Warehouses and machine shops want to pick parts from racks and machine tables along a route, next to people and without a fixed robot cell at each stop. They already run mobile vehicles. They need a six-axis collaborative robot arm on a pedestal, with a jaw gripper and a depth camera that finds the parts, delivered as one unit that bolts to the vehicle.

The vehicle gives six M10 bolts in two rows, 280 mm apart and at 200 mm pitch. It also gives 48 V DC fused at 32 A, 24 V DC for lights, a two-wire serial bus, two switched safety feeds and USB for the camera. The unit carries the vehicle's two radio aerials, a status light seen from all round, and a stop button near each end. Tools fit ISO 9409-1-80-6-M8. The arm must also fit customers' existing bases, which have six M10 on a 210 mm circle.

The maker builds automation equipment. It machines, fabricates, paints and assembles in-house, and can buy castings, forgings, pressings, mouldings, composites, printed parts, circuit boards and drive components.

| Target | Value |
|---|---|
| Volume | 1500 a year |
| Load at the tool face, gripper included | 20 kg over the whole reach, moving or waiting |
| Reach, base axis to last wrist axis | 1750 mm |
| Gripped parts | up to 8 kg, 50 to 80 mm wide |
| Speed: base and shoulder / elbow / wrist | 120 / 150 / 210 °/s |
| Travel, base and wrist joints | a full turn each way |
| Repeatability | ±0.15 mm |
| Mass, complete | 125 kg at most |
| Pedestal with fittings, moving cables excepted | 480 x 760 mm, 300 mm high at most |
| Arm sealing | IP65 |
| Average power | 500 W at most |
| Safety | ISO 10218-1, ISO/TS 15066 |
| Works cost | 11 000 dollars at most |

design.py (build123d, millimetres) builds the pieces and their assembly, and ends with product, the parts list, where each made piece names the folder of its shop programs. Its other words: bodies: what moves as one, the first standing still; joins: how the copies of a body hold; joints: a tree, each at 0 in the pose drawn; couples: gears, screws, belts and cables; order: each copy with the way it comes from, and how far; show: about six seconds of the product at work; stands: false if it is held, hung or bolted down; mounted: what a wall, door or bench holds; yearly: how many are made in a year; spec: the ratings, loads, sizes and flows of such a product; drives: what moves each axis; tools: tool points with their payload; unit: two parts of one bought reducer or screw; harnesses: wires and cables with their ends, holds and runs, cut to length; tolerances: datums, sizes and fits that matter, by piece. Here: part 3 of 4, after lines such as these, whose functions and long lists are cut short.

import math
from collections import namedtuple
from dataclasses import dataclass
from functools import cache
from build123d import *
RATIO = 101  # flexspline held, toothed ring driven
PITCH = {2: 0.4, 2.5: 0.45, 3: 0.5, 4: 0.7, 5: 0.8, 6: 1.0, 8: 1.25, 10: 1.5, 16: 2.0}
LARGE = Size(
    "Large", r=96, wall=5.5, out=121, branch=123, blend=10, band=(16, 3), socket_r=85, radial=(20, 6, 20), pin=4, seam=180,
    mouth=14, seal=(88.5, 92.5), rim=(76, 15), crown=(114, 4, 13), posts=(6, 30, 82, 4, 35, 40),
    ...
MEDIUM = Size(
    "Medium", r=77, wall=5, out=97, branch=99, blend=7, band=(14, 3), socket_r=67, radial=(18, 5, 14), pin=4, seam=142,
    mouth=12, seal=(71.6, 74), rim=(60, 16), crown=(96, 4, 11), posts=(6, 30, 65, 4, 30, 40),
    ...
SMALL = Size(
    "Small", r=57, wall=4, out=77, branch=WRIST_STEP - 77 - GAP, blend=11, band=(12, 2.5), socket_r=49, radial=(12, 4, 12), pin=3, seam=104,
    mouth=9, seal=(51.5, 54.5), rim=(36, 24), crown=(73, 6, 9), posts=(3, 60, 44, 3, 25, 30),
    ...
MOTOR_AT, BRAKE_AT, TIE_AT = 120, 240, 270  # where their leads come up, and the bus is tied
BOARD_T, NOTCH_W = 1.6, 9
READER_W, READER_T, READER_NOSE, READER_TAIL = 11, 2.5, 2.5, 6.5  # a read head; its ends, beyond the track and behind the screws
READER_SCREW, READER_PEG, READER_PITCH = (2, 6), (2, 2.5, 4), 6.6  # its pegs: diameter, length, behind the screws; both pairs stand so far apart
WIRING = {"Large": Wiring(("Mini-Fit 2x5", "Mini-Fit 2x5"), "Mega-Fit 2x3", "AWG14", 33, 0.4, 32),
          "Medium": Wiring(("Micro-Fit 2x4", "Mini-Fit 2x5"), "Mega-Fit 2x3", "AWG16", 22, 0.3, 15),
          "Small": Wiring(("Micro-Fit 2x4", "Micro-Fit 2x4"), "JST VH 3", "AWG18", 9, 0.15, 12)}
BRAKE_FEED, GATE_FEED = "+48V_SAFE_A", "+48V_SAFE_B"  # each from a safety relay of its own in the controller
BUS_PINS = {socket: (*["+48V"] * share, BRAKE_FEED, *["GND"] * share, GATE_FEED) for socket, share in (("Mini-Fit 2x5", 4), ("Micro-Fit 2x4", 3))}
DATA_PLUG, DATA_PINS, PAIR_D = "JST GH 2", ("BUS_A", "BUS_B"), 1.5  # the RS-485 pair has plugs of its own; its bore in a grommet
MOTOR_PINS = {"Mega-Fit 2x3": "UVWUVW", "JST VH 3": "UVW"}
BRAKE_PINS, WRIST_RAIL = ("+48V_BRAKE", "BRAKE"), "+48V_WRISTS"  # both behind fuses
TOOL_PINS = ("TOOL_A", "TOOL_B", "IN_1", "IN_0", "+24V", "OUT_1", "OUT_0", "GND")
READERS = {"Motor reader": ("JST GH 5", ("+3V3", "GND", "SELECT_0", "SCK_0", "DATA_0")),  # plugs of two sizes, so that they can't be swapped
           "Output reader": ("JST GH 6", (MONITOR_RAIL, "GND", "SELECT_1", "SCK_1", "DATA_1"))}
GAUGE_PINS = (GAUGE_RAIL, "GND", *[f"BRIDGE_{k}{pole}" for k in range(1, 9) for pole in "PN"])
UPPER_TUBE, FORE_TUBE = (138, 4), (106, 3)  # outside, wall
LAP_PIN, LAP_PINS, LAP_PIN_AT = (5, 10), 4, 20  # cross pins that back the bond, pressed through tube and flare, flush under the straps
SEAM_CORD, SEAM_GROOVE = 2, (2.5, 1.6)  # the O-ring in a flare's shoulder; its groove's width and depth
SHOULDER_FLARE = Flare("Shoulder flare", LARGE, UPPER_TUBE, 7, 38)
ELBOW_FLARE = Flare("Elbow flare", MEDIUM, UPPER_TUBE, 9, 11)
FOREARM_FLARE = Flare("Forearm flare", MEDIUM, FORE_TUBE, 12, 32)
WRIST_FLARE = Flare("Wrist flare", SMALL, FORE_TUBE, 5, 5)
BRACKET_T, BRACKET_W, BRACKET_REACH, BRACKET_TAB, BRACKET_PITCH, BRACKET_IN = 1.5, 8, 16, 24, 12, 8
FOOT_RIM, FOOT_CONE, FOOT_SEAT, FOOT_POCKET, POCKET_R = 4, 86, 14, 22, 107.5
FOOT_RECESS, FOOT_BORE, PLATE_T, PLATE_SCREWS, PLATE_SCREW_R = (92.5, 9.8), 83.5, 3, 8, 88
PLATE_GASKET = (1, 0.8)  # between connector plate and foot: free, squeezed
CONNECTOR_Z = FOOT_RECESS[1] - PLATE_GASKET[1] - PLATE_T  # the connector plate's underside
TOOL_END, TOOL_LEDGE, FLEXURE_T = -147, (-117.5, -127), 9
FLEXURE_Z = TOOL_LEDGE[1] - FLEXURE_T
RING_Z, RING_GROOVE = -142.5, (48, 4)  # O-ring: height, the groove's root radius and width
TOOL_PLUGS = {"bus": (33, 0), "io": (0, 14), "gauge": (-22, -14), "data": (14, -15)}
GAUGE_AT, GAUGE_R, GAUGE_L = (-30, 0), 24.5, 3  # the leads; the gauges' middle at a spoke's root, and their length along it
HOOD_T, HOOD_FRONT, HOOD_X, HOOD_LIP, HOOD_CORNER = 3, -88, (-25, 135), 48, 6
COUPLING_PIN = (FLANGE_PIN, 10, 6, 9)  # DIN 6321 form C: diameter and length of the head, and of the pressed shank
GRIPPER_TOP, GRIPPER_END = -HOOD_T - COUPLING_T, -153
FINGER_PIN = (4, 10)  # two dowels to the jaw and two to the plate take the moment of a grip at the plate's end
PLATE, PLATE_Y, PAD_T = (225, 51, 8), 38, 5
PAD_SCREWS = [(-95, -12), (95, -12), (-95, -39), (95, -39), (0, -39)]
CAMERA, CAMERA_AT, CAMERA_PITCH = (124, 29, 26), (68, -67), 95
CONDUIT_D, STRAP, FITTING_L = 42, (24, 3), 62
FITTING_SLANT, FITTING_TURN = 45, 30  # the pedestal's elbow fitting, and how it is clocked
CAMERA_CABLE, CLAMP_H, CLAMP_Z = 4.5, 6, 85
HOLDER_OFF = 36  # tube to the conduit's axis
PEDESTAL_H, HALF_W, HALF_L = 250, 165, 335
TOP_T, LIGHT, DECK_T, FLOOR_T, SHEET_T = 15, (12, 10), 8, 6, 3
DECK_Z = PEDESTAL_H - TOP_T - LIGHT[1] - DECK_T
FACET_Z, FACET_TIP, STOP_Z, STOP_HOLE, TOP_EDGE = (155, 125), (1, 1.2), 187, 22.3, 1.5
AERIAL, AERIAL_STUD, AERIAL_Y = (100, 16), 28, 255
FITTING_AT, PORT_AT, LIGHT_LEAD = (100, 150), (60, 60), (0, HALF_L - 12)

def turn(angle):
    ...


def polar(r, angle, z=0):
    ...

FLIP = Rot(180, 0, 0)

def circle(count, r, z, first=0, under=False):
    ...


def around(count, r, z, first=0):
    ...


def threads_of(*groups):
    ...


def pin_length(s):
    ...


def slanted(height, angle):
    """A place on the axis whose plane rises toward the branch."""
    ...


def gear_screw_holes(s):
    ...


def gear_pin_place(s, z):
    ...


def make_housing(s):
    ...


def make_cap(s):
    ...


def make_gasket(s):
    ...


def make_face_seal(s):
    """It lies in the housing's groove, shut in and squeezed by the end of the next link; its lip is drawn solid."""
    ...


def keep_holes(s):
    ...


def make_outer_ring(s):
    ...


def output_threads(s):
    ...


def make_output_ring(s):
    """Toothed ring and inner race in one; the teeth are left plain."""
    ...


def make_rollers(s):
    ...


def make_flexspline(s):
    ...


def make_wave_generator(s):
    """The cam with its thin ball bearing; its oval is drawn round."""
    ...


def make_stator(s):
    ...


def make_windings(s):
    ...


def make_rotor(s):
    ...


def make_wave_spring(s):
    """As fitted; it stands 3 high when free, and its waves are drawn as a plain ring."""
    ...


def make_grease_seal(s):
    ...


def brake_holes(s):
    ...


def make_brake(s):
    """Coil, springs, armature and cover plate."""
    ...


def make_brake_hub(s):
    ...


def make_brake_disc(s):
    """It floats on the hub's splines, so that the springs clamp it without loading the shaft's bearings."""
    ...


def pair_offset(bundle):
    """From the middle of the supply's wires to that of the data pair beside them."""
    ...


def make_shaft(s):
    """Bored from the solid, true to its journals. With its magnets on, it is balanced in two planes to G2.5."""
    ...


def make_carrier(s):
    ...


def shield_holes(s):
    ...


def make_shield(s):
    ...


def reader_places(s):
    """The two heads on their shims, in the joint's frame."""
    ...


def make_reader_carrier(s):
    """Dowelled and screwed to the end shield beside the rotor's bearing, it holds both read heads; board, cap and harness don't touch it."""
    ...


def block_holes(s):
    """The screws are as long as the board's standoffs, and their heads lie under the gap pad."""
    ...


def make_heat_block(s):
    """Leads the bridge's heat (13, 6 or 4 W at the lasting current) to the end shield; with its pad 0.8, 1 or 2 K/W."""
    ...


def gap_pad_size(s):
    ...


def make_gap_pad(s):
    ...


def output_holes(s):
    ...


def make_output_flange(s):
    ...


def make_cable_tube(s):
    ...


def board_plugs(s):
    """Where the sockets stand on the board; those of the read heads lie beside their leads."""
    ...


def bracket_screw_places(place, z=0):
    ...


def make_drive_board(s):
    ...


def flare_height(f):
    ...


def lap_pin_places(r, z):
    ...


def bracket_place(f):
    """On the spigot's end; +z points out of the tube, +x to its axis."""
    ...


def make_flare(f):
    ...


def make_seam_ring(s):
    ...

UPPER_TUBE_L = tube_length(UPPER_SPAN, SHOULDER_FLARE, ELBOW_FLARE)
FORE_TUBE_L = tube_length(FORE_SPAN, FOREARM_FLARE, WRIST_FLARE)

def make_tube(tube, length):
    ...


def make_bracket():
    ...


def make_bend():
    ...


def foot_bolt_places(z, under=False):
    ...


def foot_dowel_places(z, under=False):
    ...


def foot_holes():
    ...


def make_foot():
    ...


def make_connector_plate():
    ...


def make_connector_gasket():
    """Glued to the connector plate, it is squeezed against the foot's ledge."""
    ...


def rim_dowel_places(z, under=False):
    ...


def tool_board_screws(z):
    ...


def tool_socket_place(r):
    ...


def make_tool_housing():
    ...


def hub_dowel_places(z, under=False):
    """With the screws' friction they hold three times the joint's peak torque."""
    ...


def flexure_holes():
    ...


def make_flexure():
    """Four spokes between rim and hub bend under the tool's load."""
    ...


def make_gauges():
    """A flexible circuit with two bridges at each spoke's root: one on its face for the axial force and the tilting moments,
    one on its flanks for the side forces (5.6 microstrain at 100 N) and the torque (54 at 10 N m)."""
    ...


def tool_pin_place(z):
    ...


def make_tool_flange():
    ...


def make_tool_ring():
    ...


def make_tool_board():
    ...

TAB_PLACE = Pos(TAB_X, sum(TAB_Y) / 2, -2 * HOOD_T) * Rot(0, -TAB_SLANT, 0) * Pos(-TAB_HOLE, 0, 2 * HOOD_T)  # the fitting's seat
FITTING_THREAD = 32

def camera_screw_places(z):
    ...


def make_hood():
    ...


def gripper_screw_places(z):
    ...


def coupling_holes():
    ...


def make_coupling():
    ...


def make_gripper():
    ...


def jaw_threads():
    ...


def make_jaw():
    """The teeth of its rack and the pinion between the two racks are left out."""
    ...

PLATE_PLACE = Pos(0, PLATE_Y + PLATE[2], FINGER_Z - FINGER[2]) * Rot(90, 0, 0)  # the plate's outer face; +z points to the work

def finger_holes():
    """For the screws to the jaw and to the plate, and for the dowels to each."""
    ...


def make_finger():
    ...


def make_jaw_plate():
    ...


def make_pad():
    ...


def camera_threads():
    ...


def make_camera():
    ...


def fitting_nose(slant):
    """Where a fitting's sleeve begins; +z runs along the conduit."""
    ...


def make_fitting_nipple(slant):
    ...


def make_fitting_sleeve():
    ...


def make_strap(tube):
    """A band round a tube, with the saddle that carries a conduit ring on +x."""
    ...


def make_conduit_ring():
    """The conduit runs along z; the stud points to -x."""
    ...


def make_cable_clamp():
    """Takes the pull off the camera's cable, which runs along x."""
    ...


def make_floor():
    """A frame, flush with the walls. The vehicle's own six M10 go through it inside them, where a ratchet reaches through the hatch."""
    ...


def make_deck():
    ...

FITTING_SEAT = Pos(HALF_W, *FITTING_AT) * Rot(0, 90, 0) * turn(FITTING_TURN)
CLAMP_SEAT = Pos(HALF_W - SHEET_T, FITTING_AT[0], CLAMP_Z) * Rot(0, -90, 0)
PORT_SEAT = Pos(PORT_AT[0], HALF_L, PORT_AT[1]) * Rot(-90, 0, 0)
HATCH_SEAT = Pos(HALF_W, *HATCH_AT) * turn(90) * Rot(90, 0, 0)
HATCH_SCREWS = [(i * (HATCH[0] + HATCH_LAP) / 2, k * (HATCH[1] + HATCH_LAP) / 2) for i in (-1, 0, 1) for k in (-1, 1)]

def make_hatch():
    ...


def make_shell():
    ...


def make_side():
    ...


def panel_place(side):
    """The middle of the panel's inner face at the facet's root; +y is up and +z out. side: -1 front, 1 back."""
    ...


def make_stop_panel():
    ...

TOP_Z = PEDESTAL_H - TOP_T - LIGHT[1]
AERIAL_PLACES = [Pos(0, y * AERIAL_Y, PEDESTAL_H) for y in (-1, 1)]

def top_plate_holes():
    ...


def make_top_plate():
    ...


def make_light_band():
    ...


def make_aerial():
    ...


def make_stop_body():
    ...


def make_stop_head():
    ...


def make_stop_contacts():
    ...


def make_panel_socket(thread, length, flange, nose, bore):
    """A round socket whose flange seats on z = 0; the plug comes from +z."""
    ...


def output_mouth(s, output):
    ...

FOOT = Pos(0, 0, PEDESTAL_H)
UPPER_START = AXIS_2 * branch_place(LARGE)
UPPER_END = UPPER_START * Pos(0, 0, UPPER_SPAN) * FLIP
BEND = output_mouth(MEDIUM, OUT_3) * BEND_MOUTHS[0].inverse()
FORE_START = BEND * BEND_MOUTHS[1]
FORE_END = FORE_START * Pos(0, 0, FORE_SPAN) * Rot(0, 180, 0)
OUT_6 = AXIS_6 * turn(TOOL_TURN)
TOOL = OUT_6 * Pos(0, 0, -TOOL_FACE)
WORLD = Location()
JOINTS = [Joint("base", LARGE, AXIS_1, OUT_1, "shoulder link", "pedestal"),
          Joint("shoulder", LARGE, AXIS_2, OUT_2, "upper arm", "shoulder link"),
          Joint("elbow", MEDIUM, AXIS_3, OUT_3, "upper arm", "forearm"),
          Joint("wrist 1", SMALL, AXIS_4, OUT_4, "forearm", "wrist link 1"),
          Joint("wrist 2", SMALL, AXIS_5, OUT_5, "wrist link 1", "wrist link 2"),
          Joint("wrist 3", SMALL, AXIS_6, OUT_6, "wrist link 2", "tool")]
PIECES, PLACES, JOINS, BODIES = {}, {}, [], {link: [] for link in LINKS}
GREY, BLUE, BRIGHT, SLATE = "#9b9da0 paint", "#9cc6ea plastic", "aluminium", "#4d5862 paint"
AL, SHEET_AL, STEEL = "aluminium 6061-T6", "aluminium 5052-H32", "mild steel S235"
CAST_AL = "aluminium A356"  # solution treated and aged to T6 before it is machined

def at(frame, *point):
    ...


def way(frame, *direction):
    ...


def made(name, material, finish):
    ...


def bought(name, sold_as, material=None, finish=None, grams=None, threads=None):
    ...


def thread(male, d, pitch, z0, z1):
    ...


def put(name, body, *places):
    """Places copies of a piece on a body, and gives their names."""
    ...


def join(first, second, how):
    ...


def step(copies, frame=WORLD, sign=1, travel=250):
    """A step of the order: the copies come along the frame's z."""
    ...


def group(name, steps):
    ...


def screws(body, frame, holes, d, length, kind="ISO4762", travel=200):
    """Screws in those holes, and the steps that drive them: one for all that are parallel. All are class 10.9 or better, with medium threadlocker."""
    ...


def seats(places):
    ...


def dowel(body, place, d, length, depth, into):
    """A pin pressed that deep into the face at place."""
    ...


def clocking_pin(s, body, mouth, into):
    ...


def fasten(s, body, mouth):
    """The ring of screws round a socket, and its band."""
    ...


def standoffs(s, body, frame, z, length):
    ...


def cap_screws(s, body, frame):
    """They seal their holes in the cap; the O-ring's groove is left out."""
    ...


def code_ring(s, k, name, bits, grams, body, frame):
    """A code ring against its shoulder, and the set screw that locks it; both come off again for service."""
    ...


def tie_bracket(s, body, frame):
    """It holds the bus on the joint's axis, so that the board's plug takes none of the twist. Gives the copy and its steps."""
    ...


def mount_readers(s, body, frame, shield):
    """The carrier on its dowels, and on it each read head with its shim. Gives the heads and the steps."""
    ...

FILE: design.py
def build_joint(j):
    """Places one joint's pieces. Gives the copies that the rest refers to, the steps that build it, and those that close it."""
    s, frame, output, held, driven, rotor, n = j.size, j.frame, j.output, j.held, j.driven, f"{j.name} rotor", j.size.name
    g = dict(zip("outer output rollers flex cam stack windings rotor brake".split(), s.grams))
    gear = f"strain wave reducer, hat type with crossed roller bearing, size {s.gear[0]}, 100 to 1, {s.rating[0]} N m average, {s.rating[1]} N m peak, with its O-rings"
    motor = f"frameless torque motor {s.motor[0]} x {s.motor[1]}, bore {s.motor[4]}, {s.rating[3]} N m lasting, {2 * s.rating[3]} N m peak, 48 V, wound for {round(s.rating[2] * RATIO / 6, -1):.0f} rpm and {WIRING[n].amps} A"
    brake = f"spring-applied hollow-shaft brake {s.brake[2]} N m, 48 V, {2 * s.brake[0]} x {s.brake[1]}"
    pad = "self-adhesive thermal gap pad {:g} x {:g} x {:g}, insulating, soft (30 Shore 00), 5 W/mK".format(*gap_pad_size(s))
    c = {"housing": put(made(f"{n} housing", CAST_AL, GREY), held, frame),
         "carrier": put(made(f"{n} motor carrier", AL, BRIGHT), held, frame),
         "shield": put(made(f"{n} end shield", AL, BRIGHT), held, frame),
         "shaft": put(made(f"{n} rotor shaft", "alloy steel 42CrMo4", "steel"), rotor, frame),
         "flange": put(made(f"{n} output flange", AL, BRIGHT), driven, output),
         "tube": put(made(f"{n} cable tube", AL, BRIGHT), driven, output),
         "block": put(made(f"{n} heat block", "aluminium 6063-T6", BRIGHT), held, frame),
         "board": put(made(f"{n} drive board", "FR4", "green"), held, frame * Pos(0, 0, s.board_z)),
         "gasket": put(made(f"{n} cap gasket", "foam", "black rubber"), held, frame * slanted(*s.rim)),  # closed-cell EPDM sponge with an adhesive back
         "cap": put(made(f"{n} cap", "PC-ABS", BLUE), held, frame),
         "outer": put(bought(f"{n} gear outer ring", gear, "bearing steel", "grey steel", g["outer"]), held, frame),
         "rollers": put(bought(f"{n} crossed rollers", gear, "bearing steel", "bright steel", g["rollers"]), held, frame),  # they go round at half speed
         "flex": put(bought(f"{n} flexspline", gear, "alloy steel", "blackened steel", g["flex"]), held, frame),
         "ring": put(bought(f"{n} gear output ring", gear, "bearing steel", "bright steel", g["output"], threads_of(output_threads(s))), driven, output),
         "cam": put(bought(f"{n} wave generator", gear, "alloy steel", "bright steel", g["cam"]), rotor, frame),
         "stator": put(bought(f"{n} stator", motor, "laminated silicon steel", "steel", g["stack"]), held, frame),
         "windings": put(bought(f"{n} windings", motor, "copper, potted", "copper", g["windings"]), held, frame),
         "rotor": put(bought(f"{n} rotor", motor, "steel ring with neodymium magnets", "nickel", g["rotor"]), rotor, frame),
         "brake": put(bought(f"{n} brake", brake, "steel", "blackened steel", round(g["brake"] * 0.85)), held, frame),
         "hub": put(bought(f"{n} brake hub", brake, "steel", "bright steel", round(g["brake"] * 0.11)), rotor, frame),
         "disc": put(bought(f"{n} brake disc", brake, "steel with friction lining", "grey steel", round(g["brake"] * 0.04)), rotor, frame),
         "pad": put(bought(f"{n} gap pad", pad, "silicone", "grey rubber", round(math.prod(gap_pad_size(s)) / 350, 1)), held, frame),
         "lip": put(bought(f"{n} grease seal", "radial shaft seal {} x {} x {}, FKM".format(*s.lip), "rubber FKM", "brown rubber", s.lip[0] // 4), held, frame),
         "seal": put(bought(f"{n} face seal", f"axial face seal {2 * s.seal[0]:g} x {2 * s.seal[1]:g} x 4, NBR with a low-friction lip", "rubber NBR", "black rubber", round(s.seal[0] * (s.seal[1] - s.seal[0]) / 35)), held, frame),
         "spring": put(bought(f"{n} wave spring", f"wave spring washer for a {s.bearing[1]} bearing, free height 3", "spring steel", "blackened steel", round(s.bearing[1] / 32, 1)), driven, output),
         "bush": put(bought(f"{n} lead bush", f"sleeve grommet for a {s.lead[1]} hole", "rubber EPDM", "black rubber", s.lead[1] / 25), held, frame * circle(1, s.lead[0], s.shield_z - 2, MOTOR_AT)[0]),
         "grommet": put(bought(f"{n} grommet", f"split cable grommet {s.tube_bore:g}, bores {s.bundle} and {PAIR_D}", "rubber EPDM", "black rubber", s.tube[0] // 5), driven, frame)}
    races = {}
    for end, name, size, z, inner, outer in (("front", "bearing", s.bearing, s.boss_z, rotor, driven), ("rear", "bearing", s.bearing, s.brake_z, rotor, held),
                                             ("tail", "tube bearing", s.tail, s.shaft_end, driven, rotor)):
        ball, place = "thin section bearing {} x {} x {}, radial, sealed".format(*size), frame * Pos(0, 0, z - size[2])
        grams = (size[1] ** 2 - size[0] ** 2) * size[2] / 250
        races[end] = (put(bought(f"{n} {name} inner ring", ball, "bearing steel", "bright steel", round(0.37 * grams, 1)), inner, place)
                      + put(bought(f"{n} {name} outer ring", ball, "bearing steel", "bright steel", round(0.63 * grams, 1)), outer, place))
        join(races[end][inner != rotor:], c["shaft"], "press")
    for first, second, how in (("stator", "carrier", "glue"), ("rotor", "shaft", "glue"), ("cam", "shaft", "press"), ("hub", "shaft", "press"), ("lip", "carrier", "press"),
                               ("tube", "flange", "press"), ("grommet", "tube", "press"), ("bush", "shield", "press"), ("pad", "block", "glue"), ("gasket", "cap", "glue")):
        join(c[first], c[second], how)
    heads, reader_steps = mount_readers(s, held, frame, c["shield"])
    c |= {name: [head] for name, head in zip(READERS, heads)}
    d = s.posts[3]
    c["tie"], tie_steps = tie_bracket(s, held, frame)
    rear, front = (lambda *names: step(sum((c.get(k) or [k] for k in names), []), frame)), (lambda *names: step(sum((c.get(k) or [k] for k in names), []), frame, -1))
    unit = [{"put": c["carrier"]}, front("lip"), rear("stator", "windings"), group(rotor, [{"put": c["shaft"]}, rear("rotor")]), rear(f"@{rotor}"),
            group(f"{j.name} shield", [{"put": c["shield"]}, front("bush")]), rear(f"@{j.name} shield"),
            *screws(held, frame, shield_holes(s)[0], d, 4 * d), rear(*races["rear"]), rear("hub"), rear("brake", "disc"),
            *screws(held, frame, brake_holes(s), d, {24: 25, 19: 25, 14: 16}[s.brake[1]]), rear(*races["tail"]), *code_ring(s, 0, "motor", 18, round(s.r * 0.4), rotor, frame),
            front("outer", "rollers", "flex", "ring", "cam"), *screws(held, frame, keep_holes(s), *s.keep[::2]),
            dowel(held, frame * gear_pin_place(s, s.gear_z)[0], s.pin, pin_length(s), pin_length(s) / 2, c["outer"]), front(*races["front"])]
    steps = [group(f"{j.name} drive unit", unit), {"put": c["housing"]}, step([f"@{j.name} drive unit"], frame, travel=300),
             *screws(held, frame, gear_screw_holes(s), *s.bolts[::2]), front("seal"),
             group(f"{j.name} output", [{"put": c["flange"]}, rear("tube"), rear("spring"), clocking_pin(s, driven, output_mouth(s, output), c["flange"])]),
             front(f"@{j.name} output"), *screws(driven, output, output_holes(s)[0], *s.output[::2]), *code_ring(s, 1, "output", 20, round(s.r * 0.2), driven, frame),
             *reader_steps, rear("block"), *screws(held, frame, block_holes(s), d, s.posts[4]), rear("pad"), standoffs(s, held, frame, s.brake_z, s.posts[4]),
             group(f"{j.name} board", [{"put": c["board"]}, *tie_steps]), rear(f"@{j.name} board"),
             standoffs(s, held, frame, s.board_z + BOARD_T, s.posts[5]), front("grommet")]
    c["post"] = steps[-2]["put"]
    closing = [group(f"{j.name} cap", [{"put": c["cap"]}, front("gasket")]), step([f"@{j.name} cap"], frame, travel=100), cap_screws(s, held, frame)]
    return {key: names[0] for key, names in c.items()}, group(j.name, steps), closing


def build_tube(name, body, ends, flares):
    """A tube bonded between its two flares in a fixture that clocks them, then drilled through both and pinned; gives the group and its brackets."""
    tube = put(made(name, AL, BRIGHT), body, ends[0] * Pos(0, 0, flare_height(flares[0])))
    steps, brackets = [{"put": tube}], []
    for mouth, f in zip(ends, flares):
        flare = put(made(f.name, AL, BRIGHT), body, mouth)
        join(flare, tube, "glue")
        place = mouth * bracket_place(f)
        brackets += put(made("Harness bracket", "steel DC01", "zinc steel"), body, place)
        pins = [dowel(body, mouth * p, *LAP_PIN, LAP_PIN[1] + 0.1, flare) for p in lap_pin_places(f.tube[0] / 2, flare_height(f) + LAP_PIN_AT)]
        for pin in pins:
            join(pin["put"], tube, "press")
        ring = put(bought(f"{f.size.name} seam O-ring", f"ORING {f.size.seam}x{SEAM_CORD}"), body, mouth * Pos(0, 0, SEAM_GROOVE[1] - SEAM_CORD / 2))
        steps += [step(flare, mouth, -1, 60), *pins, clocking_pin(f.size, body, mouth, flare), step(ring, mouth, -1, 40), step(brackets[-1:], place, travel=60),
                  *screws(body, WORLD, seats(bracket_screw_places(place, BRACKET_T)), 3, 6, travel=40)]
    return group(name.lower(), steps), brackets


def from_inside(copies, seat, inward):
    """A step onto the back of a panel; in the pedestal, the copies come through the floor's window that far from it."""
    return {"put": copies, "path": [way(seat, 0, 0, -inward), [0, 0, -PEDESTAL_H]]} if inward else step(copies, seat, -1, 15)

def panel_nut(body, seat, d, pitch, flats, panel, inward=0):
    name = bought(f"Panel nut M{d}", f"panel nut M{d} x {pitch}", "brass", "nickel", round((0.866 * flats**2 - 0.785 * d**2) * 0.042, 1), [thread(False, d, pitch, 0, -5)])
    return from_inside(put(name, body, seat * Pos(0, 0, -panel)), seat, inward)


def build_fitting(name, body, seat, slant, panel, inward=0):
    sold_as = f"fitting for a {CONDUIT_D} conduit, M{FITTING_THREAD} x 1.5, {f'{slant} degrees' if slant else 'straight'}"
    nipple = put(bought(f"{name} nipple", sold_as, "brass", "nickel", 90, [thread(True, FITTING_THREAD, 1.5, 0, -12)]), body, seat)
    sleeve = put(bought(f"{name} sleeve", sold_as, "PA6", "black plastic", 45), body, seat * fitting_nose(slant))
    return [step(nipple + sleeve, seat, travel=60), panel_nut(body, seat, FITTING_THREAD, 1.5, 36, panel, inward)]


def build_pedestal():
    body = "pedestal"
    floor = put(made("Pedestal floor", STEEL, SLATE), body, WORLD)
    shell = put(made("Pedestal shell", STEEL, SLATE), body, WORLD)
    side = put(made("Pedestal side", STEEL, SLATE), body, Pos(-HALF_W, 0, 0) * turn(90) * Rot(90, 0, 0))
    panels = put(made("Stop panel", STEEL, SLATE), body, panel_place(-1), panel_place(1))
    deck = put(made("Pedestal deck", STEEL, SLATE), body, Pos(0, 0, DECK_Z))
    for first, second in ((shell, floor), (side, floor), (side, shell), (deck, shell), (deck, side), *[([p], wall) for p in panels for wall in (deck, shell, side)]):
        join(first, second, "weld")
    steps = [{"put": floor}, step(shell), step(side), *[step([p], panel_place(k), travel=80) for p, k in zip(panels, (-1, 1))], step(deck)]
    stop = "emergency stop button 22 mm, 36 mm head, twist release, 2 NC"
    for k in (-1, 1):
        seat = panel_place(k) * Pos(0, STOP_Z - FACET_Z[0], SHEET_T)
        button = (put(bought("Stop button body", stop, "PA6", "yellow plastic", 20, [thread(True, 22, 1.5, 0, -13)]), body, seat)
                  + put(bought("Stop button head", stop, "PA6", "red plastic", 14), body, seat))
        steps += [step(button, seat, travel=60), panel_nut(body, seat, 22, 1.5, 27, SHEET_T, 140),
                  from_inside(put(bought("Stop button contacts", stop, "PA6", "grey plastic", 28), body, seat), seat, 140)]
    port = bought("Vehicle socket", "signal receptacle for an M12 plug, 8 ways, 30 V, 2 A", "brass", "nickel", 22, [thread(True, 16, 1.5, 0, -12)])
    steps += [step(put(port, body, PORT_SEAT), PORT_SEAT, travel=40), panel_nut(body, PORT_SEAT, 16, 1.5, 19, SHEET_T, 100),
              *build_fitting("Pedestal fitting", body, FITTING_SEAT, FITTING_SLANT, SHEET_T, 140)]
    clamp = put(bought("Cable clamp", f"self-adhesive hinged cable clamp for {CAMERA_CABLE}", "PA6", "black plastic", 1.5), body, CLAMP_SEAT)
    join(clamp, shell, "glue")
    steps.append(from_inside(clamp, CLAMP_SEAT * FLIP, 140))
    light = put(bought("Light band", "silicone LED band 12 x 9, green, 24 V 12 W", "silicone", "#3fe89a plastic", 230), body, WORLD)
    top = put(made("Top plate", AL, "#23262b paint"), body, WORLD)
    join(light, deck, "glue")
    aerial = bought("Aerial", "puck aerial, 2.4 and 5 GHz, M16 stud with SMA jack", "ASA", "black plastic", 120, [thread(True, 16, PITCH[16], 0, -AERIAL_STUD)])
    pinned = group("top plate", [{"put": top}, *[dowel(body, p, 8, 40, 31, top) for p in foot_dowel_places(PEDESTAL_H)]])  # each dowel locates foot, top plate and deck
    return steps + [step(light), pinned, step(["@top plate"]), *screws(body, WORLD, top_plate_holes()[3], 8, 25), step(put(aerial, body, *AERIAL_PLACES), travel=60)]


def close_pedestal():
    hatch = put(made("Pedestal hatch", STEEL, SLATE), "pedestal", HATCH_SEAT)
    return [step(hatch, HATCH_SEAT, travel=40), *screws("pedestal", HATCH_SEAT, seats([Pos(x, y, SHEET_T) for x, y in HATCH_SCREWS]), 4, 8, "ISO7380", 30)]


BASE_SOCKET = FOOT * Pos(0, 0, CONNECTOR_Z) * FLIP


def build_foot():
    body, z = "pedestal", CONNECTOR_Z
    foot = put(made("Foot", CAST_AL, BRIGHT), body, FOOT)
    plate = put(made("Connector plate", SHEET_AL, BRIGHT), body, FOOT * Pos(0, 0, z))
    gasket = put(made("Connector gasket", "rubber EPDM", "black rubber"), body, FOOT * Pos(0, 0, z + PLATE_T))
    join(gasket, plate, "glue")
    socket = bought("Base connector", "power receptacle for an M23 plug, 12 ways, with O-ring, 160 V, 8 A a way", "brass", "nickel", 50, [thread(True, 20, 1.5, 0, -12)])
    steps = [{"put": foot}, step(plate + gasket, sign=-1), *screws(body, FOOT, seats([Pos(0, 0, -PLATE_T - PLATE_GASKET[1]) * p for p in foot_holes()[3].places]), 4, 10),
             step(put(socket, body, BASE_SOCKET), BASE_SOCKET), panel_nut(body, BASE_SOCKET, 20, 1.5, 24, PLATE_T)]
    return [group("foot", steps), step(["@foot"]), *screws(body, FOOT, seats(foot_bolt_places(FOOT_SEAT)), 10, 35)]


def build_tool_end():
    body, frame = "tool", OUT_6
    flange = put(made("Tool flange", "aluminium 7075-T6", BRIGHT), body, frame)
    flexure = put(made("Sensor flexure", "aluminium 7075-T6", BRIGHT), body, frame)
    gauges = put(bought("Strain gauges", "flexible circuit with eight strain gauge bridges, 1000 ohm", "polyimide", "#c07820 plastic", 2), body, frame)
    join(gauges, flexure, "glue")
    seat = frame * tool_socket_place(SMALL.r - 1.5)
    socket = bought("Tool socket", "tool receptacle for an M8 plug, 8 ways, female, with O-ring, 30 V, 1.5 A", "brass", "nickel", 8, [thread(True, 10, 0.75, 0, -9)])
    housing = put(made("Tool housing", AL, BRIGHT), body, frame)
    gauged = [{"put": flexure}, step(gauges, frame, travel=20)]  # bonded, clamped and cured on the bare flexure
    steps = [{"put": housing}, group("flexure", [*gauged, *[dowel(body, frame * p, 4, 10, 5, flexure) for p in rim_dowel_places(TOOL_LEDGE[1])]]),
             step(["@flexure"], frame, -1, 60), *screws(body, frame, flexure_holes()[0], 4, 10, travel=60),
             group("tool flange", [{"put": flange}, *[dowel(body, frame * p, 5, 10, 5, flange) for p in hub_dowel_places(FLEXURE_Z)],
                                   {"put": put(bought("Tool seal", "ORING 96x3"), body, frame * Pos(0, 0, RING_Z)), "in_place": "opened"}]),
             step(["@tool flange"], frame, -1, 60), *screws(body, frame, flexure_holes()[1], 5, 10, travel=80),
             step(put(made("Tool board", "FR4", "green"), body, frame * Pos(0, 0, TOOL_LEDGE[0])), frame, travel=80),
             *screws(body, frame, seats(tool_board_screws(TOOL_LEDGE[0] + BOARD_T)), 3, 6, travel=80), step(put(socket, body, seat), seat, travel=40)]
    return [group("tool end", steps), step(["@tool end"], frame, -1, 60), *fasten(SMALL, body, output_mouth(SMALL, frame))]


GRIPPER = "servo motor actuator with two parallel jaws on a rack and pinion, 50 mm stroke, 185 N, 24 V 1 A, self-locking"


def build_gripper():
    body, fingers = "tool", []
    camera = bought("Camera", "depth camera 124 x 29 x 26, USB-C for a plug without locking screws, 5 V 0.7 A", "aluminium", "black plastic", 115, threads_of(camera_threads()))
    hood = [{"put": put(made("Hood", SHEET_AL, "#e4e4e6 paint"), body, TOOL)}, step(put(camera, body, TOOL), TOOL, -1, 80),
            *screws(body, TOOL, seats(camera_screw_places(0)), 4, 8, "ISO7380", 40), *build_fitting("Tool fitting", body, TOOL * TAB_PLACE, 0, HOOD_T)]
    unit = put(bought("Gripper body", GRIPPER, "aluminium", "black plastic", 930), body, TOOL)
    for side, angle in (("far jaw", 0), ("near jaw", 180)):
        frame = TOOL * turn(angle)
        plate, pad = frame * PLATE_PLACE, frame * PLATE_PLACE * Pos(0, 0, PLATE[2])
        unit += put(bought("Gripper jaw", GRIPPER, "steel", "bright steel", 70, threads_of(jaw_threads())), side, frame)
        finger, (_, _, *pin_holes) = put(made("Finger", AL, BRIGHT), side, frame), finger_holes()
        pins = [dowel(side, frame * p, *FINGER_PIN, FINGER_PIN[1] / 2, finger) for holes in pin_holes for p in holes.places]
        parts = [{"put": put(made("Jaw plate", AL, "#dfe0e2 paint"), side, plate)}, step(put(made("Jaw pad", "rubber NBR", "black rubber"), side, pad), pad, travel=30),
                 *screws(side, pad, seats([Pos(x, y, PAD_T - 2.5) for x, y in PAD_SCREWS]), 3, 10, "ISO7380", 30),
                 group(f"{side} finger", [{"put": finger}, *pins]), step([f"@{side} finger"], frame, travel=30), *screws(side, frame, finger_holes()[1], 4, 16, travel=40)]
        fingers += [group(side, parts), step([f"@{side}"], frame, -1, 60), *screws(side, frame, finger_holes()[0], 4, 16, travel=90)]
    coupling = put(made("Gripper coupling", AL, "black paint"), body, TOOL)
    (d, length, shank_d, _), seat = COUPLING_PIN, TOOL * tool_pin_place(-HOOD_T)[0] * FLIP * turn(90)  # its lands bear along the bolt circle
    pin = put(bought("Diamond pin", f"diamond locating dowel DIN 6321 C {d} g6 x {length}, shank {shank_d} n6, hardened and ground", "hardened steel", "bright steel", 5), body, seat)
    join(pin, coupling, "press")
    pinned = [{"put": coupling}, step(pin, seat, travel=40)]
    return [group("hood", hood), step(["@hood"], TOOL, -1, 80), group("coupling", pinned), step(["@coupling"], TOOL, -1, 100), *screws(body, TOOL, coupling_holes()[0], 8, 20, travel=100),
            step(unit, TOOL, -1, 100), *screws(body, TOOL, seats(gripper_screw_places(GRIPPER_TOP - 12)), 5, 20), *fingers]


# Conduit holders: tube, its start, distance along it, angle round it, the ring's slant to the tube.
HOLDERS = [("Upper arm", UPPER_START, 68, 178, 18), ("Upper arm", UPPER_START, 590, 193, -52), ("Forearm", FORE_START, 70, 0, 46), ("Forearm", FORE_START, 524, -10, -35)]
HOLDER_TUBES = {"Upper arm": UPPER_TUBE, "Forearm": FORE_TUBE}
RINGS = [start * Pos(0, 0, along) * turn(angle) * Pos(HOLDER_TUBES[link][0] / 2 + HOLDER_OFF, 0, 0) * Rot(slant, 0, 0) for link, start, along, angle, slant in HOLDERS]


def build_holders():
    steps = []
    for (link, start, along, angle, _), ring_place in zip(HOLDERS, RINGS):
        place = start * Pos(0, 0, along) * turn(angle)
        strap = put(bought(f"{link} strap", f"hook-and-loop strap with saddle for a {HOLDER_TUBES[link][0]} tube", "webbing and rubber", "black plastic", 60), link.lower(), place)
        ring = put(bought("Conduit ring", f"hinged clamp for a {CONDUIT_D} conduit", "PA6", "black plastic", 25), link.lower(), ring_place)
        join(strap, [f"{link} tube-1"], "tie")
        join(ring, strap, "press")  # its stud clicks into the saddle, and swivels stiffly there
        steps += [{"put": strap, "in_place": "wound"}, step(ring, place * Rot(0, 90, 0), travel=30)]
    return steps


PEDESTAL_STEPS, FOOT_STEPS = build_pedestal(), build_foot()
PARTS, JOINT_STEPS, CLOSING = zip(*[build_joint(j) for j in JOINTS])
UPPER_STEPS, UPPER_BRACKETS = build_tube("Upper arm tube", "upper arm", (UPPER_START, UPPER_END), (SHOULDER_FLARE, ELBOW_FLARE))
FORE_STEPS, FORE_BRACKETS = build_tube("Forearm tube", "forearm", (FORE_START, FORE_END), (FOREARM_FLARE, WRIST_FLARE))
MOUTHS = [output_mouth(j.size, j.output) for j in JOINTS]
ORDER = [*PEDESTAL_STEPS, *FOOT_STEPS, *JOINT_STEPS, UPPER_STEPS, FORE_STEPS,
         step(["@base"], MOUTHS[0], 1, 60), *fasten(LARGE, "pedestal", MOUTHS[0]),
         step(["@shoulder"], MOUTHS[1], 1, 60), *fasten(LARGE, "shoulder link", MOUTHS[1]),
         step(["@upper arm tube"], UPPER_START, 1, 60), *fasten(LARGE, "upper arm", UPPER_START),
         step(["@elbow"], UPPER_END, -1, 60), *fasten(MEDIUM, "upper arm", UPPER_END),
         step(put(made("Elbow bend", CAST_AL, GREY), "forearm", BEND), MOUTHS[2], -1, 60), *fasten(MEDIUM, "forearm", MOUTHS[2]),
         step(["@forearm tube"], FORE_START, 1, 60), *fasten(MEDIUM, "forearm", FORE_START),
         step(["@wrist 1"], FORE_END, -1, 60), *fasten(SMALL, "forearm", FORE_END),
         step(["@wrist 2"], MOUTHS[3], -1, 60), *fasten(SMALL, "wrist link 1", MOUTHS[3]),
         step(["@wrist 3"], MOUTHS[4], -1, 60), *fasten(SMALL, "wrist link 2", MOUTHS[4]),
         *build_tool_end(), *sum(CLOSING, []), *build_gripper(), *build_holders(), *close_pedestal()]


# ================================================================ wiring but for the conduit
# 48 V, 32 A at most and fused so in the vehicle's controller, through the base connector, with two safety feeds, from board to board (J1, J2).
#   Beside it runs the RS-485 line (J7, J8), a pair of 120 ohm that is twisted once each 15 mm from plug to plug, through the hollow shafts too.
#   The shoulder takes 28 A at its rated torque and full speed, the elbow 20 and a wrist 7; the controller plans the moves within the sum.
#   It holds the brake chopper, the contactor, and two safety relays which the stop buttons open: feed A alone supplies the brakes' coils, feed B the gate drivers.
#   Either cut closes all brakes, as feed B also drives their transistors; B takes the motors' torque away, whatever the boards' controllers do.
# Each drive board makes 12 V, and from it two rails of 3.3 V by switching regulators of 2 A: 120 mA for controller, line driver and the motor's read head (J5),
#   and 80 mA for the monitor, its three current amplifiers and the output's read head (J6).
#   The monitor clocks that head and measures the phase currents by itself, overhears the other head and the bus, and must switch on the gates' 12 V, which a regulator makes from feed B.
#   Motor: three half bridges on a heat block, J3, 33, 22 or 9 A lasting, and 39, 29 or 10 A at the gear's peak; the windings' heat is worked out from the current.
#   Brake: a 1 A fuse and a 100 V transistor, with a diode and a Zener diode that let it close fast, J4, 0.4, 0.3 or 0.15 A.
#   The elbow's board has a 15 A fuse for the thinner bus of the wrists, and the tool board ends the pair. The base connector's shell earths the foot.
# The tool board makes 24 V, 1 A for the tool socket (J2: gripper, two inputs, two outputs), and by a switching regulator 3.3 V, 81 mA, filtered for the eight gauge bridges (J3).
# The vehicle socket carries both stop channels, and 24 V, 0.5 A for the light band. Aerials and camera (5 V by USB) go on to the vehicle's computer.
#   The camera's cable is an active one: it has a redriver, and regulates the 5 V at the camera's plug.
BUS_COLOURS = {"+48V": "red", "GND": "black", "BUS_A": "white", "BUS_B": "blue", BRAKE_FEED: "yellow", GATE_FEED: "orange"}
PHASE_COLOURS = {"U": "red", "V": "white", "W": "black"}
HEADROOM = {"Large": 44, "Medium": 38, "Small": 31}  # of the wires' arches over a board
# Free lengths: from a board's socket to its bracket, from there down the hollow shaft to the grommet, of the motor's leads, of the brake's.
# Between bracket and grommet the supply's wires lie loose side by side: a full turn twists them 1690, 2130 or 2650 degrees a metre, of the 1710, 2990 and 2990 that they bear.
# The pair keeps its own 24000 degrees a metre there, which a full turn changes by a ninth at most.
ARCH_L = {"Large": 95, "Medium": 75, "Small": 55}
TWIST_L = {"Large": 213, "Medium": 169, "Small": 136}
MOTOR_L = {"Large": 115, "Medium": 100, "Small": 85}
BRAKE_L = {"Large": 90, "Medium": 80, "Small": 70}
PAIR_L, PAIR_ARCH = {"Large": 42, "Medium": 37, "Small": 33}, 20  # the data pair from its socket to the bracket; its arches over a board
PAIR = [[net, f"a.{k}", f"b.{k}", f"AWG28 {BUS_COLOURS[net]} PTFE flex", 0.05] for k, net in enumerate(DATA_PINS, 1)]
READER_L, READER_ARCH = 45, 14  # a read head's lead, and its arch over the board
BASE_CUPS = [at(BASE_SOCKET, *place) for place in (*[polar(6.5, 40 * n, -12) for n in range(9)], *[polar(2.5, 120 * n, -12) for n in range(3)])]  # the last two take the pair


def end_on(copy, by, frame, **words):
    """An end at a place whose +z points the way out."""
    return {"on": copy, "by": by, "at": at(frame, 0, 0, 0), "out": way(frame), "row": way(frame, 1, 0, 0), **words}


def hold(frame, **by):
    return {**by, "at": at(frame, 0, 0, 0), "along": way(frame)}


def bracket_tie(copy, bundle, pair=False):
    """On a bracket's tab: the supply's wires, or the data pair beside them."""
    place = PLACES["Harness bracket"][int(copy.split("-")[1]) - 1]
    across, aside = (PAIR_D, -pair_offset(bundle)) if pair else (bundle, 0)
    return hold(place * Pos(BRACKET_REACH + (BRACKET_T + across) / 2, aside, 10 - BRACKET_TAB), tie=copy)


def branch_side(k, lowest, pair=False):
    """From joint k's branch socket over the board's edge, down to that height."""
    j, s = JOINTS[k], JOINTS[k].size
    (x, y), edge, high = board_plugs(s)["branch data" if pair else "branch"], s.board_r + 7, PAIR_ARCH if pair else HEADROOM[s.name] - 6
    points = [at(j.frame, (x + edge) / 2 - 2, y, s.board_z + high), *([at(j.frame, edge, y, lowest)] if lowest else [])]
    return {"board": PARTS[k]["board"], "ref": "J8" if pair else "J2"}, points


def bus_wires(socket, amps, brakes, rail="+48V"):
    """Three or four wires share each pole; brakes: the amps of those beyond."""
    pins, wires = BUS_PINS[socket], []
    for k, net in enumerate(pins, 1):
        size, load = {BRAKE_FEED: ("AWG22", brakes), GATE_FEED: ("AWG22", 0.1)}.get(net, ("AWG16" if socket.startswith("Mini") else "AWG22", amps / pins.count(net)))
        wires.append([f"{rail}>{net}" if net == "+48V" != rail else net, f"a.{k}", f"b.{k}", f"{size} {BUS_COLOURS[net]} PTFE flex", load])
    return wires


def brakes_from(k):
    return round(sum(WIRING[j.size.name].brake for j in JOINTS[k:]), 2)


def joint_bus(k, name, wires, far, tail):
    """One of joint k's two leads. On the bench its contacts are threaded through the cable tube and get their housing, and the split grommet closes behind them.

    far: the end that is plugged when the next link goes on; tail: the length and the way there from the grommet."""
    j, s, parts, pair = JOINTS[k], JOINTS[k].size, PARTS[k], wires is PAIR
    grip = j.frame * Pos(-pair_offset(s.bundle) if pair else 0, 0, s.face_z - s.depth + 2.5)
    holds = {"t": bracket_tie(parts["tie"], s.bundle, pair), "g": hold(grip, by=parts["grommet"], after=parts["grommet"])}
    if pair:
        ref, run = "J7", {"via": ["a", PAIR_L[s.name], at(j.frame, -(s.data[0] + pair_offset(s.bundle)) / 2, 0, s.board_z + PAIR_ARCH + 5), "t", TWIST_L[s.name], "g"], "cover": "twisted"}
    else:
        ref, run = "J1", ["a", ARCH_L[s.name], at(j.frame, -s.plugs[0] / 2, 0, s.board_z + HEADROOM[s.name]), "t", TWIST_L[s.name], "g"]
    return {"name": name, "after": parts["post"], "ends": {"a": {"board": parts["board"], "ref": ref}, "b": {"fitted_in_place": True, **far}}, "holds": holds, "wires": wires,
            "runs": [run, {"via": ["g", *tail, "b"], "cover": "twisted"}]}


def tube_bus(name, steps, brackets, bundle, wires, first, second, run):
    """A lead that is tied into a tube on the bench, and plugged as the tube and the next joint go on."""
    ties = {f"t{k}": bracket_tie(copy, bundle, wires is PAIR) for k, copy in enumerate(brackets)}
    return {"name": name, "after": steps["steps"][-1]["put"][0], "ends": {"a": first, "b": second}, "holds": ties, "wires": wires, "runs": [{"via": ["a", *run, "b"], "cover": "twisted"}]}


def base_end(cups, x=0):
    return end_on("Base connector-1", "solder", BASE_SOCKET * Pos(x, 0, -12) * FLIP, pins={str(k): cup for k, cup in enumerate(cups, 1)})


def inline(socket, place, body, after, names):
    """The two halves of a plug pair that lies loose in a link, for those two harness ends."""
    return [{"by": socket, "at": at(place, 0, 0, 0), "out": way(place, 0, 0, sign), "row": way(place, 1, 0, 0), "body": body, "after": after, "mates": other}
            for sign, other in zip((1, -1), names[::-1])]


def bus_harnesses():
    large, small, most, wrists = WIRING["Large"].bus[0], WIRING["Small"].bus[0], WIRING["Large"].onward, WIRING["Medium"].onward
    upper, lower = inline(large, FOOT * Pos(0, 45, 55) * Rot(0, 90, 0), "pedestal", "@base", ("Bus to base.b", "Base connector lead.b"))
    yield {"name": "Base connector lead", "after": "Panel nut M20-1", "wires": bus_wires(large, most, brakes_from(0)),
           "ends": {"a": base_end(BASE_CUPS[:-2]), "b": lower},
           "runs": [{"via": ["a", 170, at(FOOT, -15, -25, 50), at(FOOT, -55, -15, 52), at(FOOT, -52, 30, 55), "b"], "cover": "twisted"}]}
    yield joint_bus(0, "Bus to base", bus_wires(large, most, brakes_from(0)), upper, [150, at(FOOT, 15, -22, 64), at(FOOT, 55, -12, 58), at(FOOT, 52, 30, 55)])
    end, points = branch_side(0, 30)
    yield joint_bus(1, "Bus to shoulder", bus_wires(large, most, brakes_from(1)), {**end, "after": "@shoulder"}, [145, *points[::-1]])
    (first, near), (second, far) = branch_side(1, 0), branch_side(2, 0)
    yield tube_bus("Bus to elbow", UPPER_STEPS, UPPER_BRACKETS, LARGE.bundle, bus_wires(large, most, brakes_from(2)),
                   {**first, "after": "@upper arm tube"}, {**second, "after": "@elbow"}, [105, *near, "t0", 665, "t1", 85, *far[::-1]])
    outer, inner = inline(small, FORE_START * bracket_place(FOREARM_FLARE) * Pos(BRACKET_REACH + 6, 0, 25) * FLIP, "forearm", "@forearm tube", ("Bus to wrist 1.a", "Bus to forearm.b"))
    yield joint_bus(2, "Bus to forearm", bus_wires(small, wrists, brakes_from(3), WRIST_RAIL), inner, [170, at(BEND, 10, -30, 55), at(BEND, 10, -25, 15), at(BEND, 25, 0, 30)])
    second, far = branch_side(3, 0)
    yield tube_bus("Bus to wrist 1", FORE_STEPS, FORE_BRACKETS, SMALL.bundle, bus_wires(small, wrists, brakes_from(3)), outer, {**second, "after": "@wrist 1"}, [35, "t0", 575, "t1", 80, *far[::-1]])
    for k, amps in ((4, WIRING["Small"].onward), (5, 8)):
        end, points = branch_side(k, 18)
        yield joint_bus(k - 1, f"Bus to {JOINTS[k].name}", bus_wires(small, amps, brakes_from(k)), {**end, "after": f"@{JOINTS[k].name}"}, [85, *points[::-1]])
    yield joint_bus(5, "Bus to tool", bus_wires(small, 0.7, 0.05), {"board": "Tool board-1", "ref": "J1"},
                    [115, *[at(OUT_6, x, y, TOOL_LEDGE[0] + 15) for x, y in ((8, -14), (0, -30), (-14, -24), (-14, -4))], at(OUT_6, 0, 0, TOOL_LEDGE[0] + 7)])


def data_harnesses():
    """The pair goes the supply's way, and parts where that does."""
    upper, lower = inline("JST SM 2", FOOT * Pos(0, -45, 55) * Rot(0, 90, 0), "pedestal", "@base", ("Data to base.b", "Base connector pair.b"))
    yield {"name": "Base connector pair", "after": "Panel nut M20-1", "wires": PAIR, "ends": {"a": base_end(BASE_CUPS[-2:], -1.25), "b": lower},
           "runs": [{"via": ["a", 120, at(FOOT, -20, 5, 38), at(FOOT, -40, -25, 45), "b"], "cover": "twisted"}]}
    yield joint_bus(0, "Data to base", PAIR, upper, [120, at(FOOT, 20, -35, 75), at(FOOT, 38, -45, 65)])
    end, points = branch_side(0, 30, True)
    yield joint_bus(1, "Data to shoulder", PAIR, {**end, "after": "@shoulder"}, [145, *points[::-1]])
    (first, near), (second, far) = branch_side(1, 0, True), branch_side(2, 0, True)
    yield tube_bus("Data to elbow", UPPER_STEPS, UPPER_BRACKETS, LARGE.bundle, PAIR, {**first, "after": "@upper arm tube"}, {**second, "after": "@elbow"}, [85, *near, "t0", 665, "t1", 70, *far[::-1]])
    outer, inner = inline("JST SM 2", FORE_START * bracket_place(FOREARM_FLARE) * Pos(BRACKET_REACH + 6, -16, 25) * FLIP, "forearm", "@forearm tube", ("Data to wrist 1.a", "Data to forearm.b"))
    yield joint_bus(2, "Data to forearm", PAIR, inner, [165, at(BEND, 10, 30, 55), at(BEND, 10, 25, 15), at(BEND, 25, 16, 30)])
    second, far = branch_side(3, 0, True)
    yield tube_bus("Data to wrist 1", FORE_STEPS, FORE_BRACKETS, SMALL.bundle, PAIR, outer, {**second, "after": "@wrist 1"}, [35, "t0", 575, "t1", 75, *far[::-1]])
    for k in (4, 5):
        end, points = branch_side(k, 18, True)
        yield joint_bus(k - 1, f"Data to {JOINTS[k].name}", PAIR, {**end, "after": f"@{JOINTS[k].name}"}, [85, *points[::-1]])
    yield joint_bus(5, "Data to tool", PAIR, {"board": "Tool board-1", "ref": "J4"}, [125, *[at(OUT_6, x, y, TOOL_LEDGE[0] + 17) for x, y in ((-20, 5), (-28, -25), (0, -36))]])


def joint_leads(j, parts):
    """The leads that motor, brake and read heads come with, led up through the board's notches and holes."""
    s, wiring, plugs = j.size, WIRING[j.size.name], board_plugs(j.size)
    phases = MOTOR_PINS[wiring.plug]
    top, arch = s.board_z + BOARD_T, lambda a, b, z: at(j.frame, (a[0] + b[0]) / 2, (a[1] + b[1]) / 2, z)
    motor_notch, brake_notch = polar(s.lead[0], MOTOR_AT), polar(s.brake[0] + 7, BRAKE_AT)
    motor = j.frame * turn(MOTOR_AT) * Pos(s.lead[0], 0, s.stack_z + s.motor[1] + s.head) * turn(90)
    brake = j.frame * around(1, s.brake[0], s.brake_z + 4, BRAKE_AT)[0] * turn(90)
    yield {"name": f"{j.name} motor leads".capitalize(), "after": f"@{j.name} board",
           "ends": {"a": end_on(parts["windings"], "lead", motor), "b": {"board": parts["board"], "ref": "J3", "fitted_in_place": True}},
           "runs": [["a", MOTOR_L[s.name], at(j.frame, *motor_notch[:2], top + 5), arch(motor_notch, plugs["motor"], s.board_z + HEADROOM[s.name] - 2), "b"]],
           "wires": [[net, f"a.{k}", f"b.{k}", f"{wiring.wire} {PHASE_COLOURS[net]} PTFE", wiring.amps / phases.count(net)] for k, net in enumerate(phases, 1)]}
    yield {"name": f"{j.name} brake leads".capitalize(), "after": f"@{j.name} board",
           "ends": {"a": end_on(parts["brake"], "lead", brake), "b": {"board": parts["board"], "ref": "J4"}},
           "runs": [{"via": ["a", BRAKE_L[s.name], at(j.frame, *brake_notch[:2], top + 2), arch(brake_notch, plugs["brake"], top + 20), "b"], "cover": "twisted"}],
           "wires": [[net, f"a.{k}", f"b.{k}", f"AWG26 {colour} PTFE", wiring.brake] for k, net, colour in zip((1, 2), BRAKE_PINS, ("red", "blue"))]}
    for (name, (_, nets)), head, ref in zip(READERS.items(), reader_places(s), ("J5", "J6")):
        root = head * Pos(READER_PEG[2], 0, READER_T) * turn(90)
        yield {"name": f"{j.name} {name} lead".capitalize(), "after": f"@{j.name} board",
               "ends": {"a": end_on(parts[name], "lead", j.frame * root, pitch=0.8), "b": {"board": parts["board"], "ref": ref}},
               "runs": [["a", READER_L, at(j.frame, root.position.X, root.position.Y, top + READER_ARCH / 2), "b"]],
               "wires": [[net, f"a.{k}", f"b.{k}", f"AWG30 {colour} PTFE", 0.06] for k, (net, colour) in enumerate(zip(nets, ("red", "black", "green", "yellow", "white")), 1)]}


def tool_harnesses():
    colours, top = ("white", "brown", "green", "yellow", "grey", "pink", "blue", "red", "black", "violet"), TOOL_LEDGE[0] + BOARD_T
    amps = lambda net: 1 if net in ("+24V", "GND") else 0.1
    socket = OUT_6 * tool_socket_place(SMALL.r - 1.5) * turn(90)
    yield {"name": "Gauge leads", "after": "Tool board-1",
           "ends": {"a": end_on("Strain gauges-1", "lead", OUT_6 * Pos(*GAUGE_AT, TOOL_LEDGE[1] + 0.5)), "b": {"board": "Tool board-1", "ref": "J3", "fitted_in_place": True}},
           "runs": [["a", 50, at(OUT_6, *GAUGE_AT, top + 4), at(OUT_6, GAUGE_AT[0], TOOL_PLUGS["gauge"][1] / 2, top + 17), "b"]],
           "wires": [[net, f"a.{k}", f"b.{k}", f"AWG28 {colours[(k - 1) % len(colours)]} PTFE", 0.03] for k, net in enumerate(GAUGE_PINS, 1)]}
    yield {"name": "Tool socket leads", "after": "Tool socket-1",
           "ends": {"a": end_on("Tool socket-1", "solder", socket * Pos(0, 0, -9) * FLIP, pitch=1), "b": {"board": "Tool board-1", "ref": "J2"}},
           "runs": [["a", 40, at(OUT_6, 0, TOOL_PLUGS["io"][1] + 8, top + 17), "b"]],
           "wires": [[net, f"a.{k}", f"b.{k}", f"AWG26 {colours[k - 1]} PTFE", amps(net)] for k, net in enumerate(TOOL_PINS, 1)]}
    yield {"name": "Gripper cable", "ends": {"a": end_on("Tool socket-1", "M8 8", socket * Pos(0, 0, 8), exit=way(TOOL, 0, 0, -1)),
                                             "b": end_on("Gripper body-1", "lead", TOOL * around(1, 41, GRIPPER_TOP - 20, 90)[0])},
           "runs": [["a", 105, at(TOOL, 0, 85, -15), "b"]],
           "cables": [{"kind": "4x0.25 screened cable", "d": 4.5, "from": "a", "to": "b",
                       "cores": [[net, str(k), str(k), colours[k - 1], amps(net)] for k, net in enumerate(TOOL_PINS, 1) if k in (1, 2, 5, 8)]}]}


def pedestal_harnesses():
    """Each stop channel runs through one contact of both buttons."""
    wall = lambda y: hold(Pos(SHEET_T + 2.5 - HALF_W, y, STOP_Z - 40) * Rot(-90, 0, 0), by="tape", on="Pedestal side-1")
    ends = {name: end_on(f"Stop button contacts-{k}", "screw", panel_place(side) * Pos(0, STOP_Z - FACET_Z[0], SHEET_T - 47) * FLIP * turn(90), pitch=8)
            for name, k, side in (("front", 1, -1), ("back", 2, 1))}
    ends |= {"port": end_on("Vehicle socket-1", "solder", PORT_SEAT * Pos(0, 0, -12) * FLIP, pitch=1.8), "light": end_on("Light band-1", "lead", Pos(0, LIGHT_LEAD[1] + 2, TOP_Z) * FLIP)}
    stop = [[f"STOP_{channel}{k}", a, b, "AWG22 yellow", 0.05] for channel, (m, n) in (("A", (1, 2)), ("B", (3, 4)))
            for k, (a, b) in enumerate(((f"port.{m}", f"front.{m}"), (f"front.{n}", f"back.{m}"), (f"back.{n}", f"port.{n}")), 1)]
    yield {"name": "Stop circuit", "after": "Light band-1", "ends": ends,
           "holds": {"h1": wall(-165), "h2": wall(-25), "h3": wall(115), "y1": hold(Pos(-110, 205, STOP_Z - 40) * Rot(-90, 0, 0)), "y2": hold(Pos(0, 255, 120) * Rot(0, 90, 0))},
           "runs": [["front", 145, "h1", 145, "h2", 145, "h3", 115, "y1", 90, "back"], ["y1", 135, "y2", 120, "port"], ["y2", 135, "light"]],
           "wires": [*stop, ["+24V", "port.5", "light.1", "AWG22 red", 0.5], ["GND", "port.6", "light.2", "AWG22 black", 0.5]]}
    for k, place in enumerate(AERIAL_PLACES, 1):
        down = Pos(0, 0.8 * place.position.Y, FLOOR_T + 10)
        yield {"name": f"Aerial lead {k}", "ends": {"a": end_on(f"Aerial-{k}", "SMA", place * Pos(0, 0, -AERIAL_STUD) * FLIP), "b": {"by": "open", "at": at(down, 0, 0, 0), "out": way(down)}},
               "runs": [["a", 215, "b"]], "cables": [{"kind": "coax", "d": 2.8, "from": "a", "to": "b"}]}


# The conduit's free lengths and its way between the pedestal's fitting, the four rings and the tool's fitting.
# Full turns wind the conduit round the foot, the elbow and the wrist's necks, and each loop is cut for that:
CONDUIT = [(1650, [(280, 130, 390), (190, -560, 350), (120, -640, 430), (-40, -610, 710)]),
           (555, [(160, -355, 795), (250, -360, 970)]),
           (930, [(450, -300, 970), (610, 10, 1040), (550, -20, 910)]),
           (480, [(250, 70, 1130), (110, 90, 1070), (-30, 60, 990)]),
           (1620, [(-70, 250, 950), (-120, 440, 980), (-460, 320, 800), (-480, 240, 790)])]

def conduit_harness():
    """The camera's cable, in the corrugated conduit. It follows the shoulder from the top plate on one side to the top plate on the other,
    and the other joints through their full turns."""
    sleeves = [FITTING_SEAT * fitting_nose(FITTING_SLANT), TOOL * TAB_PLACE * fitting_nose(0)]
    holds = {"h0": hold(sleeves[0] * Pos(0, 0, FITTING_L - 10), by="Pedestal fitting sleeve-1"), "h5": hold(sleeves[1] * Pos(0, 0, FITTING_L - 10), by="Tool fitting sleeve-1")}
    holds |= {f"h{k + 1}": hold(ring, by=f"Conduit ring-{k + 1}") for k, ring in enumerate(RINGS)}
    holds["c"] = hold(CLAMP_SEAT * Pos(0, 0, CLAMP_H) * Rot(0, -90, 0), by="Cable clamp-1")
    via = ["h0", *[item for k, (length, points) in enumerate(CONDUIT, 1) for item in (length, *map(list, points), f"h{k}")]]
    plug = TOOL * Pos(CAMERA_AT[0] - CAMERA[0] / 2, CAMERA_AT[1], -HOOD_T - CAMERA[2] / 2) * Rot(0, -90, 0) * turn(90)
    return {"name": "Camera conduit", "holds": holds,
            "ends": {"a": {"by": "open", "at": [100, FITTING_AT[0], FLOOR_T], "out": [0, 0, 1]}, "b": end_on("Camera-1", "USB-C", plug)},
            "runs": [["a", 105, "c", 230, at(FITTING_SEAT, 0, 0, -45), at(FITTING_SEAT, 0, 0, 10), "h0"], {"via": via, "cover": "conduit 31"}, ["h5", 140, "b"]], "cables": [{"kind": "active USB 3 robot cable", "d": CAMERA_CABLE, "from": "a", "to": "b", "amps": 0.7}]}


HARNESSES = [*bus_harnesses(), *data_harnesses(), *[h for j, parts in zip(JOINTS, PARTS) for h in joint_leads(j, parts)], *tool_harnesses(), *pedestal_harnesses(), conduit_harness()]


def copies(name, piece):
    return [place * piece for place in PLACES[name]]


if __name__ == "__main__":
    assembly = Compound(children=[
        *copies("Pedestal floor", make_floor()),  # Pedestal floor
        *copies("Pedestal shell", make_shell()),  # Pedestal shell
        *copies("Pedestal side", make_side()),  # Pedestal side
        *copies("Stop panel", make_stop_panel()),  # Stop panel
        *copies("Pedestal deck", make_deck()),  # Pedestal deck
        *copies("Pedestal hatch", make_hatch()),  # Pedestal hatch
        *copies("Stop button body", make_stop_body()),  # Stop button body
        *copies("Stop button head", make_stop_head()),  # Stop button head
        *copies("Stop button contacts", make_stop_contacts()),  # Stop button contacts
        *copies("Vehicle socket", make_panel_socket(16, 12, 20, 12, 12)),  # Vehicle socket
        *copies("Pedestal fitting nipple", make_fitting_nipple(FITTING_SLANT)),  # Pedestal fitting nipple
        *copies("Pedestal fitting sleeve", make_fitting_sleeve()),  # Pedestal fitting sleeve
        *copies("Cable clamp", make_cable_clamp()),  # Cable clamp
        *copies("Light band", make_light_band()),  # Light band
        *copies("Top plate", make_top_plate()),  # Top plate
        *copies("Aerial", make_aerial()),  # Aerial
        *copies("Foot", make_foot()),  # Foot
        *copies("Connector plate", make_connector_plate()),  # Connector plate
        *copies("Connector gasket", make_connector_gasket()),  # Connector gasket
        *copies("Base connector", make_panel_socket(20, 12, 26, 16, 21)),  # Base connector
        *copies("Upper arm tube", make_tube(UPPER_TUBE, UPPER_TUBE_L)),  # Upper arm tube
        *copies("Shoulder flare", make_flare(SHOULDER_FLARE)),  # Shoulder flare
        *copies("Harness bracket", make_bracket()),  # Harness bracket
        *copies("Elbow flare", make_flare(ELBOW_FLARE)),  # Elbow flare
        *copies("Forearm tube", make_tube(FORE_TUBE, FORE_TUBE_L)),  # Forearm tube
        *copies("Forearm flare", make_flare(FOREARM_FLARE)),  # Forearm flare
        *copies("Wrist flare", make_flare(WRIST_FLARE)),  # Wrist flare
        *copies("Large seam O-ring", make_seam_ring(LARGE)),  # Large seam O-ring
        *copies("Medium seam O-ring", make_seam_ring(MEDIUM)),  # Medium seam O-ring
        *copies("Small seam O-ring", make_seam_ring(SMALL)),  # Small seam O-ring
        *copies("Elbow bend", make_bend()),  # Elbow bend
        *copies("Tool flange", make_tool_flange()),  # Tool flange
        *copies("Sensor flexure", make_flexure()),  # Sensor flexure
        *copies("Strain gauges", make_gauges()),  # Strain gauges
        *copies("Tool housing", make_tool_housing()),  # Tool housing
        *copies("Tool seal", make_tool_ring()),  # Tool seal
        *copies("Tool board", make_tool_board()),  # Tool board
        *copies("Tool socket", make_panel_socket(10, 9, 12, 8, 8)),  # Tool socket
        *copies("Hood", make_hood()),  # Hood
        *copies("Camera", make_camera()),  # Camera
        *copies("Tool fitting nipple", make_fitting_nipple(0)),  # Tool fitting nipple
        *copies("Tool fitting sleeve", make_fitting_sleeve()),  # Tool fitting sleeve
        *copies("Gripper body", make_gripper()),  # Gripper body
        *copies("Gripper jaw", make_jaw()),  # Gripper jaw
        *copies("Jaw plate", make_jaw_plate()),  # Jaw plate
        *copies("Jaw pad", make_pad()),  # Jaw pad
        *copies("Finger", make_finger()),  # Finger
        *copies("Gripper coupling", make_coupling()),  # Gripper coupling
        *copies("Upper arm strap", make_strap(UPPER_TUBE)),  # Upper arm strap
        *copies("Conduit ring", make_conduit_ring()),  # Conduit ring
        *copies("Forearm strap", make_strap(FORE_TUBE)),  # Forearm strap
        *copies("Large housing", make_housing(LARGE)),  # Large housing
        *copies("Large motor carrier", make_carrier(LARGE)),  # Large motor carrier
        *copies("Large end shield", make_shield(LARGE)),  # Large end shield
        *copies("Large rotor shaft", make_shaft(LARGE)),  # Large rotor shaft
        *copies("Large output flange", make_output_flange(LARGE)),  # Large output flange
        *copies("Large cable tube", make_cable_tube(LARGE)),  # Large cable tube
        *copies("Large reader carrier", make_reader_carrier(LARGE)),  # Large reader carrier
        *copies("Large heat block", make_heat_block(LARGE)),  # Large heat block
        *copies("Large gap pad", make_gap_pad(LARGE)),  # Large gap pad
        *copies("Large drive board", make_drive_board(LARGE)),  # Large drive board
        *copies("Large cap gasket", make_gasket(LARGE)),  # Large cap gasket
        *copies("Large cap", make_cap(LARGE)),  # Large cap
        *copies("Large gear outer ring", make_outer_ring(LARGE)),  # Large gear outer ring
        *copies("Large crossed rollers", make_rollers(LARGE)),  # Large crossed rollers
        *copies("Large flexspline", make_flexspline(LARGE)),  # Large flexspline
        *copies("Large gear output ring", make_output_ring(LARGE)),  # Large gear output ring
        *copies("Large wave generator", make_wave_generator(LARGE)),  # Large wave generator
        *copies("Large stator", make_stator(LARGE)),  # Large stator
        *copies("Large windings", make_windings(LARGE)),  # Large windings
        *copies("Large rotor", make_rotor(LARGE)),  # Large rotor
        *copies("Large brake", make_brake(LARGE)),  # Large brake
        *copies("Large brake hub", make_brake_hub(LARGE)),  # Large brake hub
        *copies("Large brake disc", make_brake_disc(LARGE)),  # Large brake disc
        *copies("Large grease seal", make_grease_seal(LARGE)),  # Large grease seal
        *copies("Large face seal", make_face_seal(LARGE)),  # Large face seal
        *copies("Large wave spring", make_wave_spring(LARGE)),  # Large wave spring
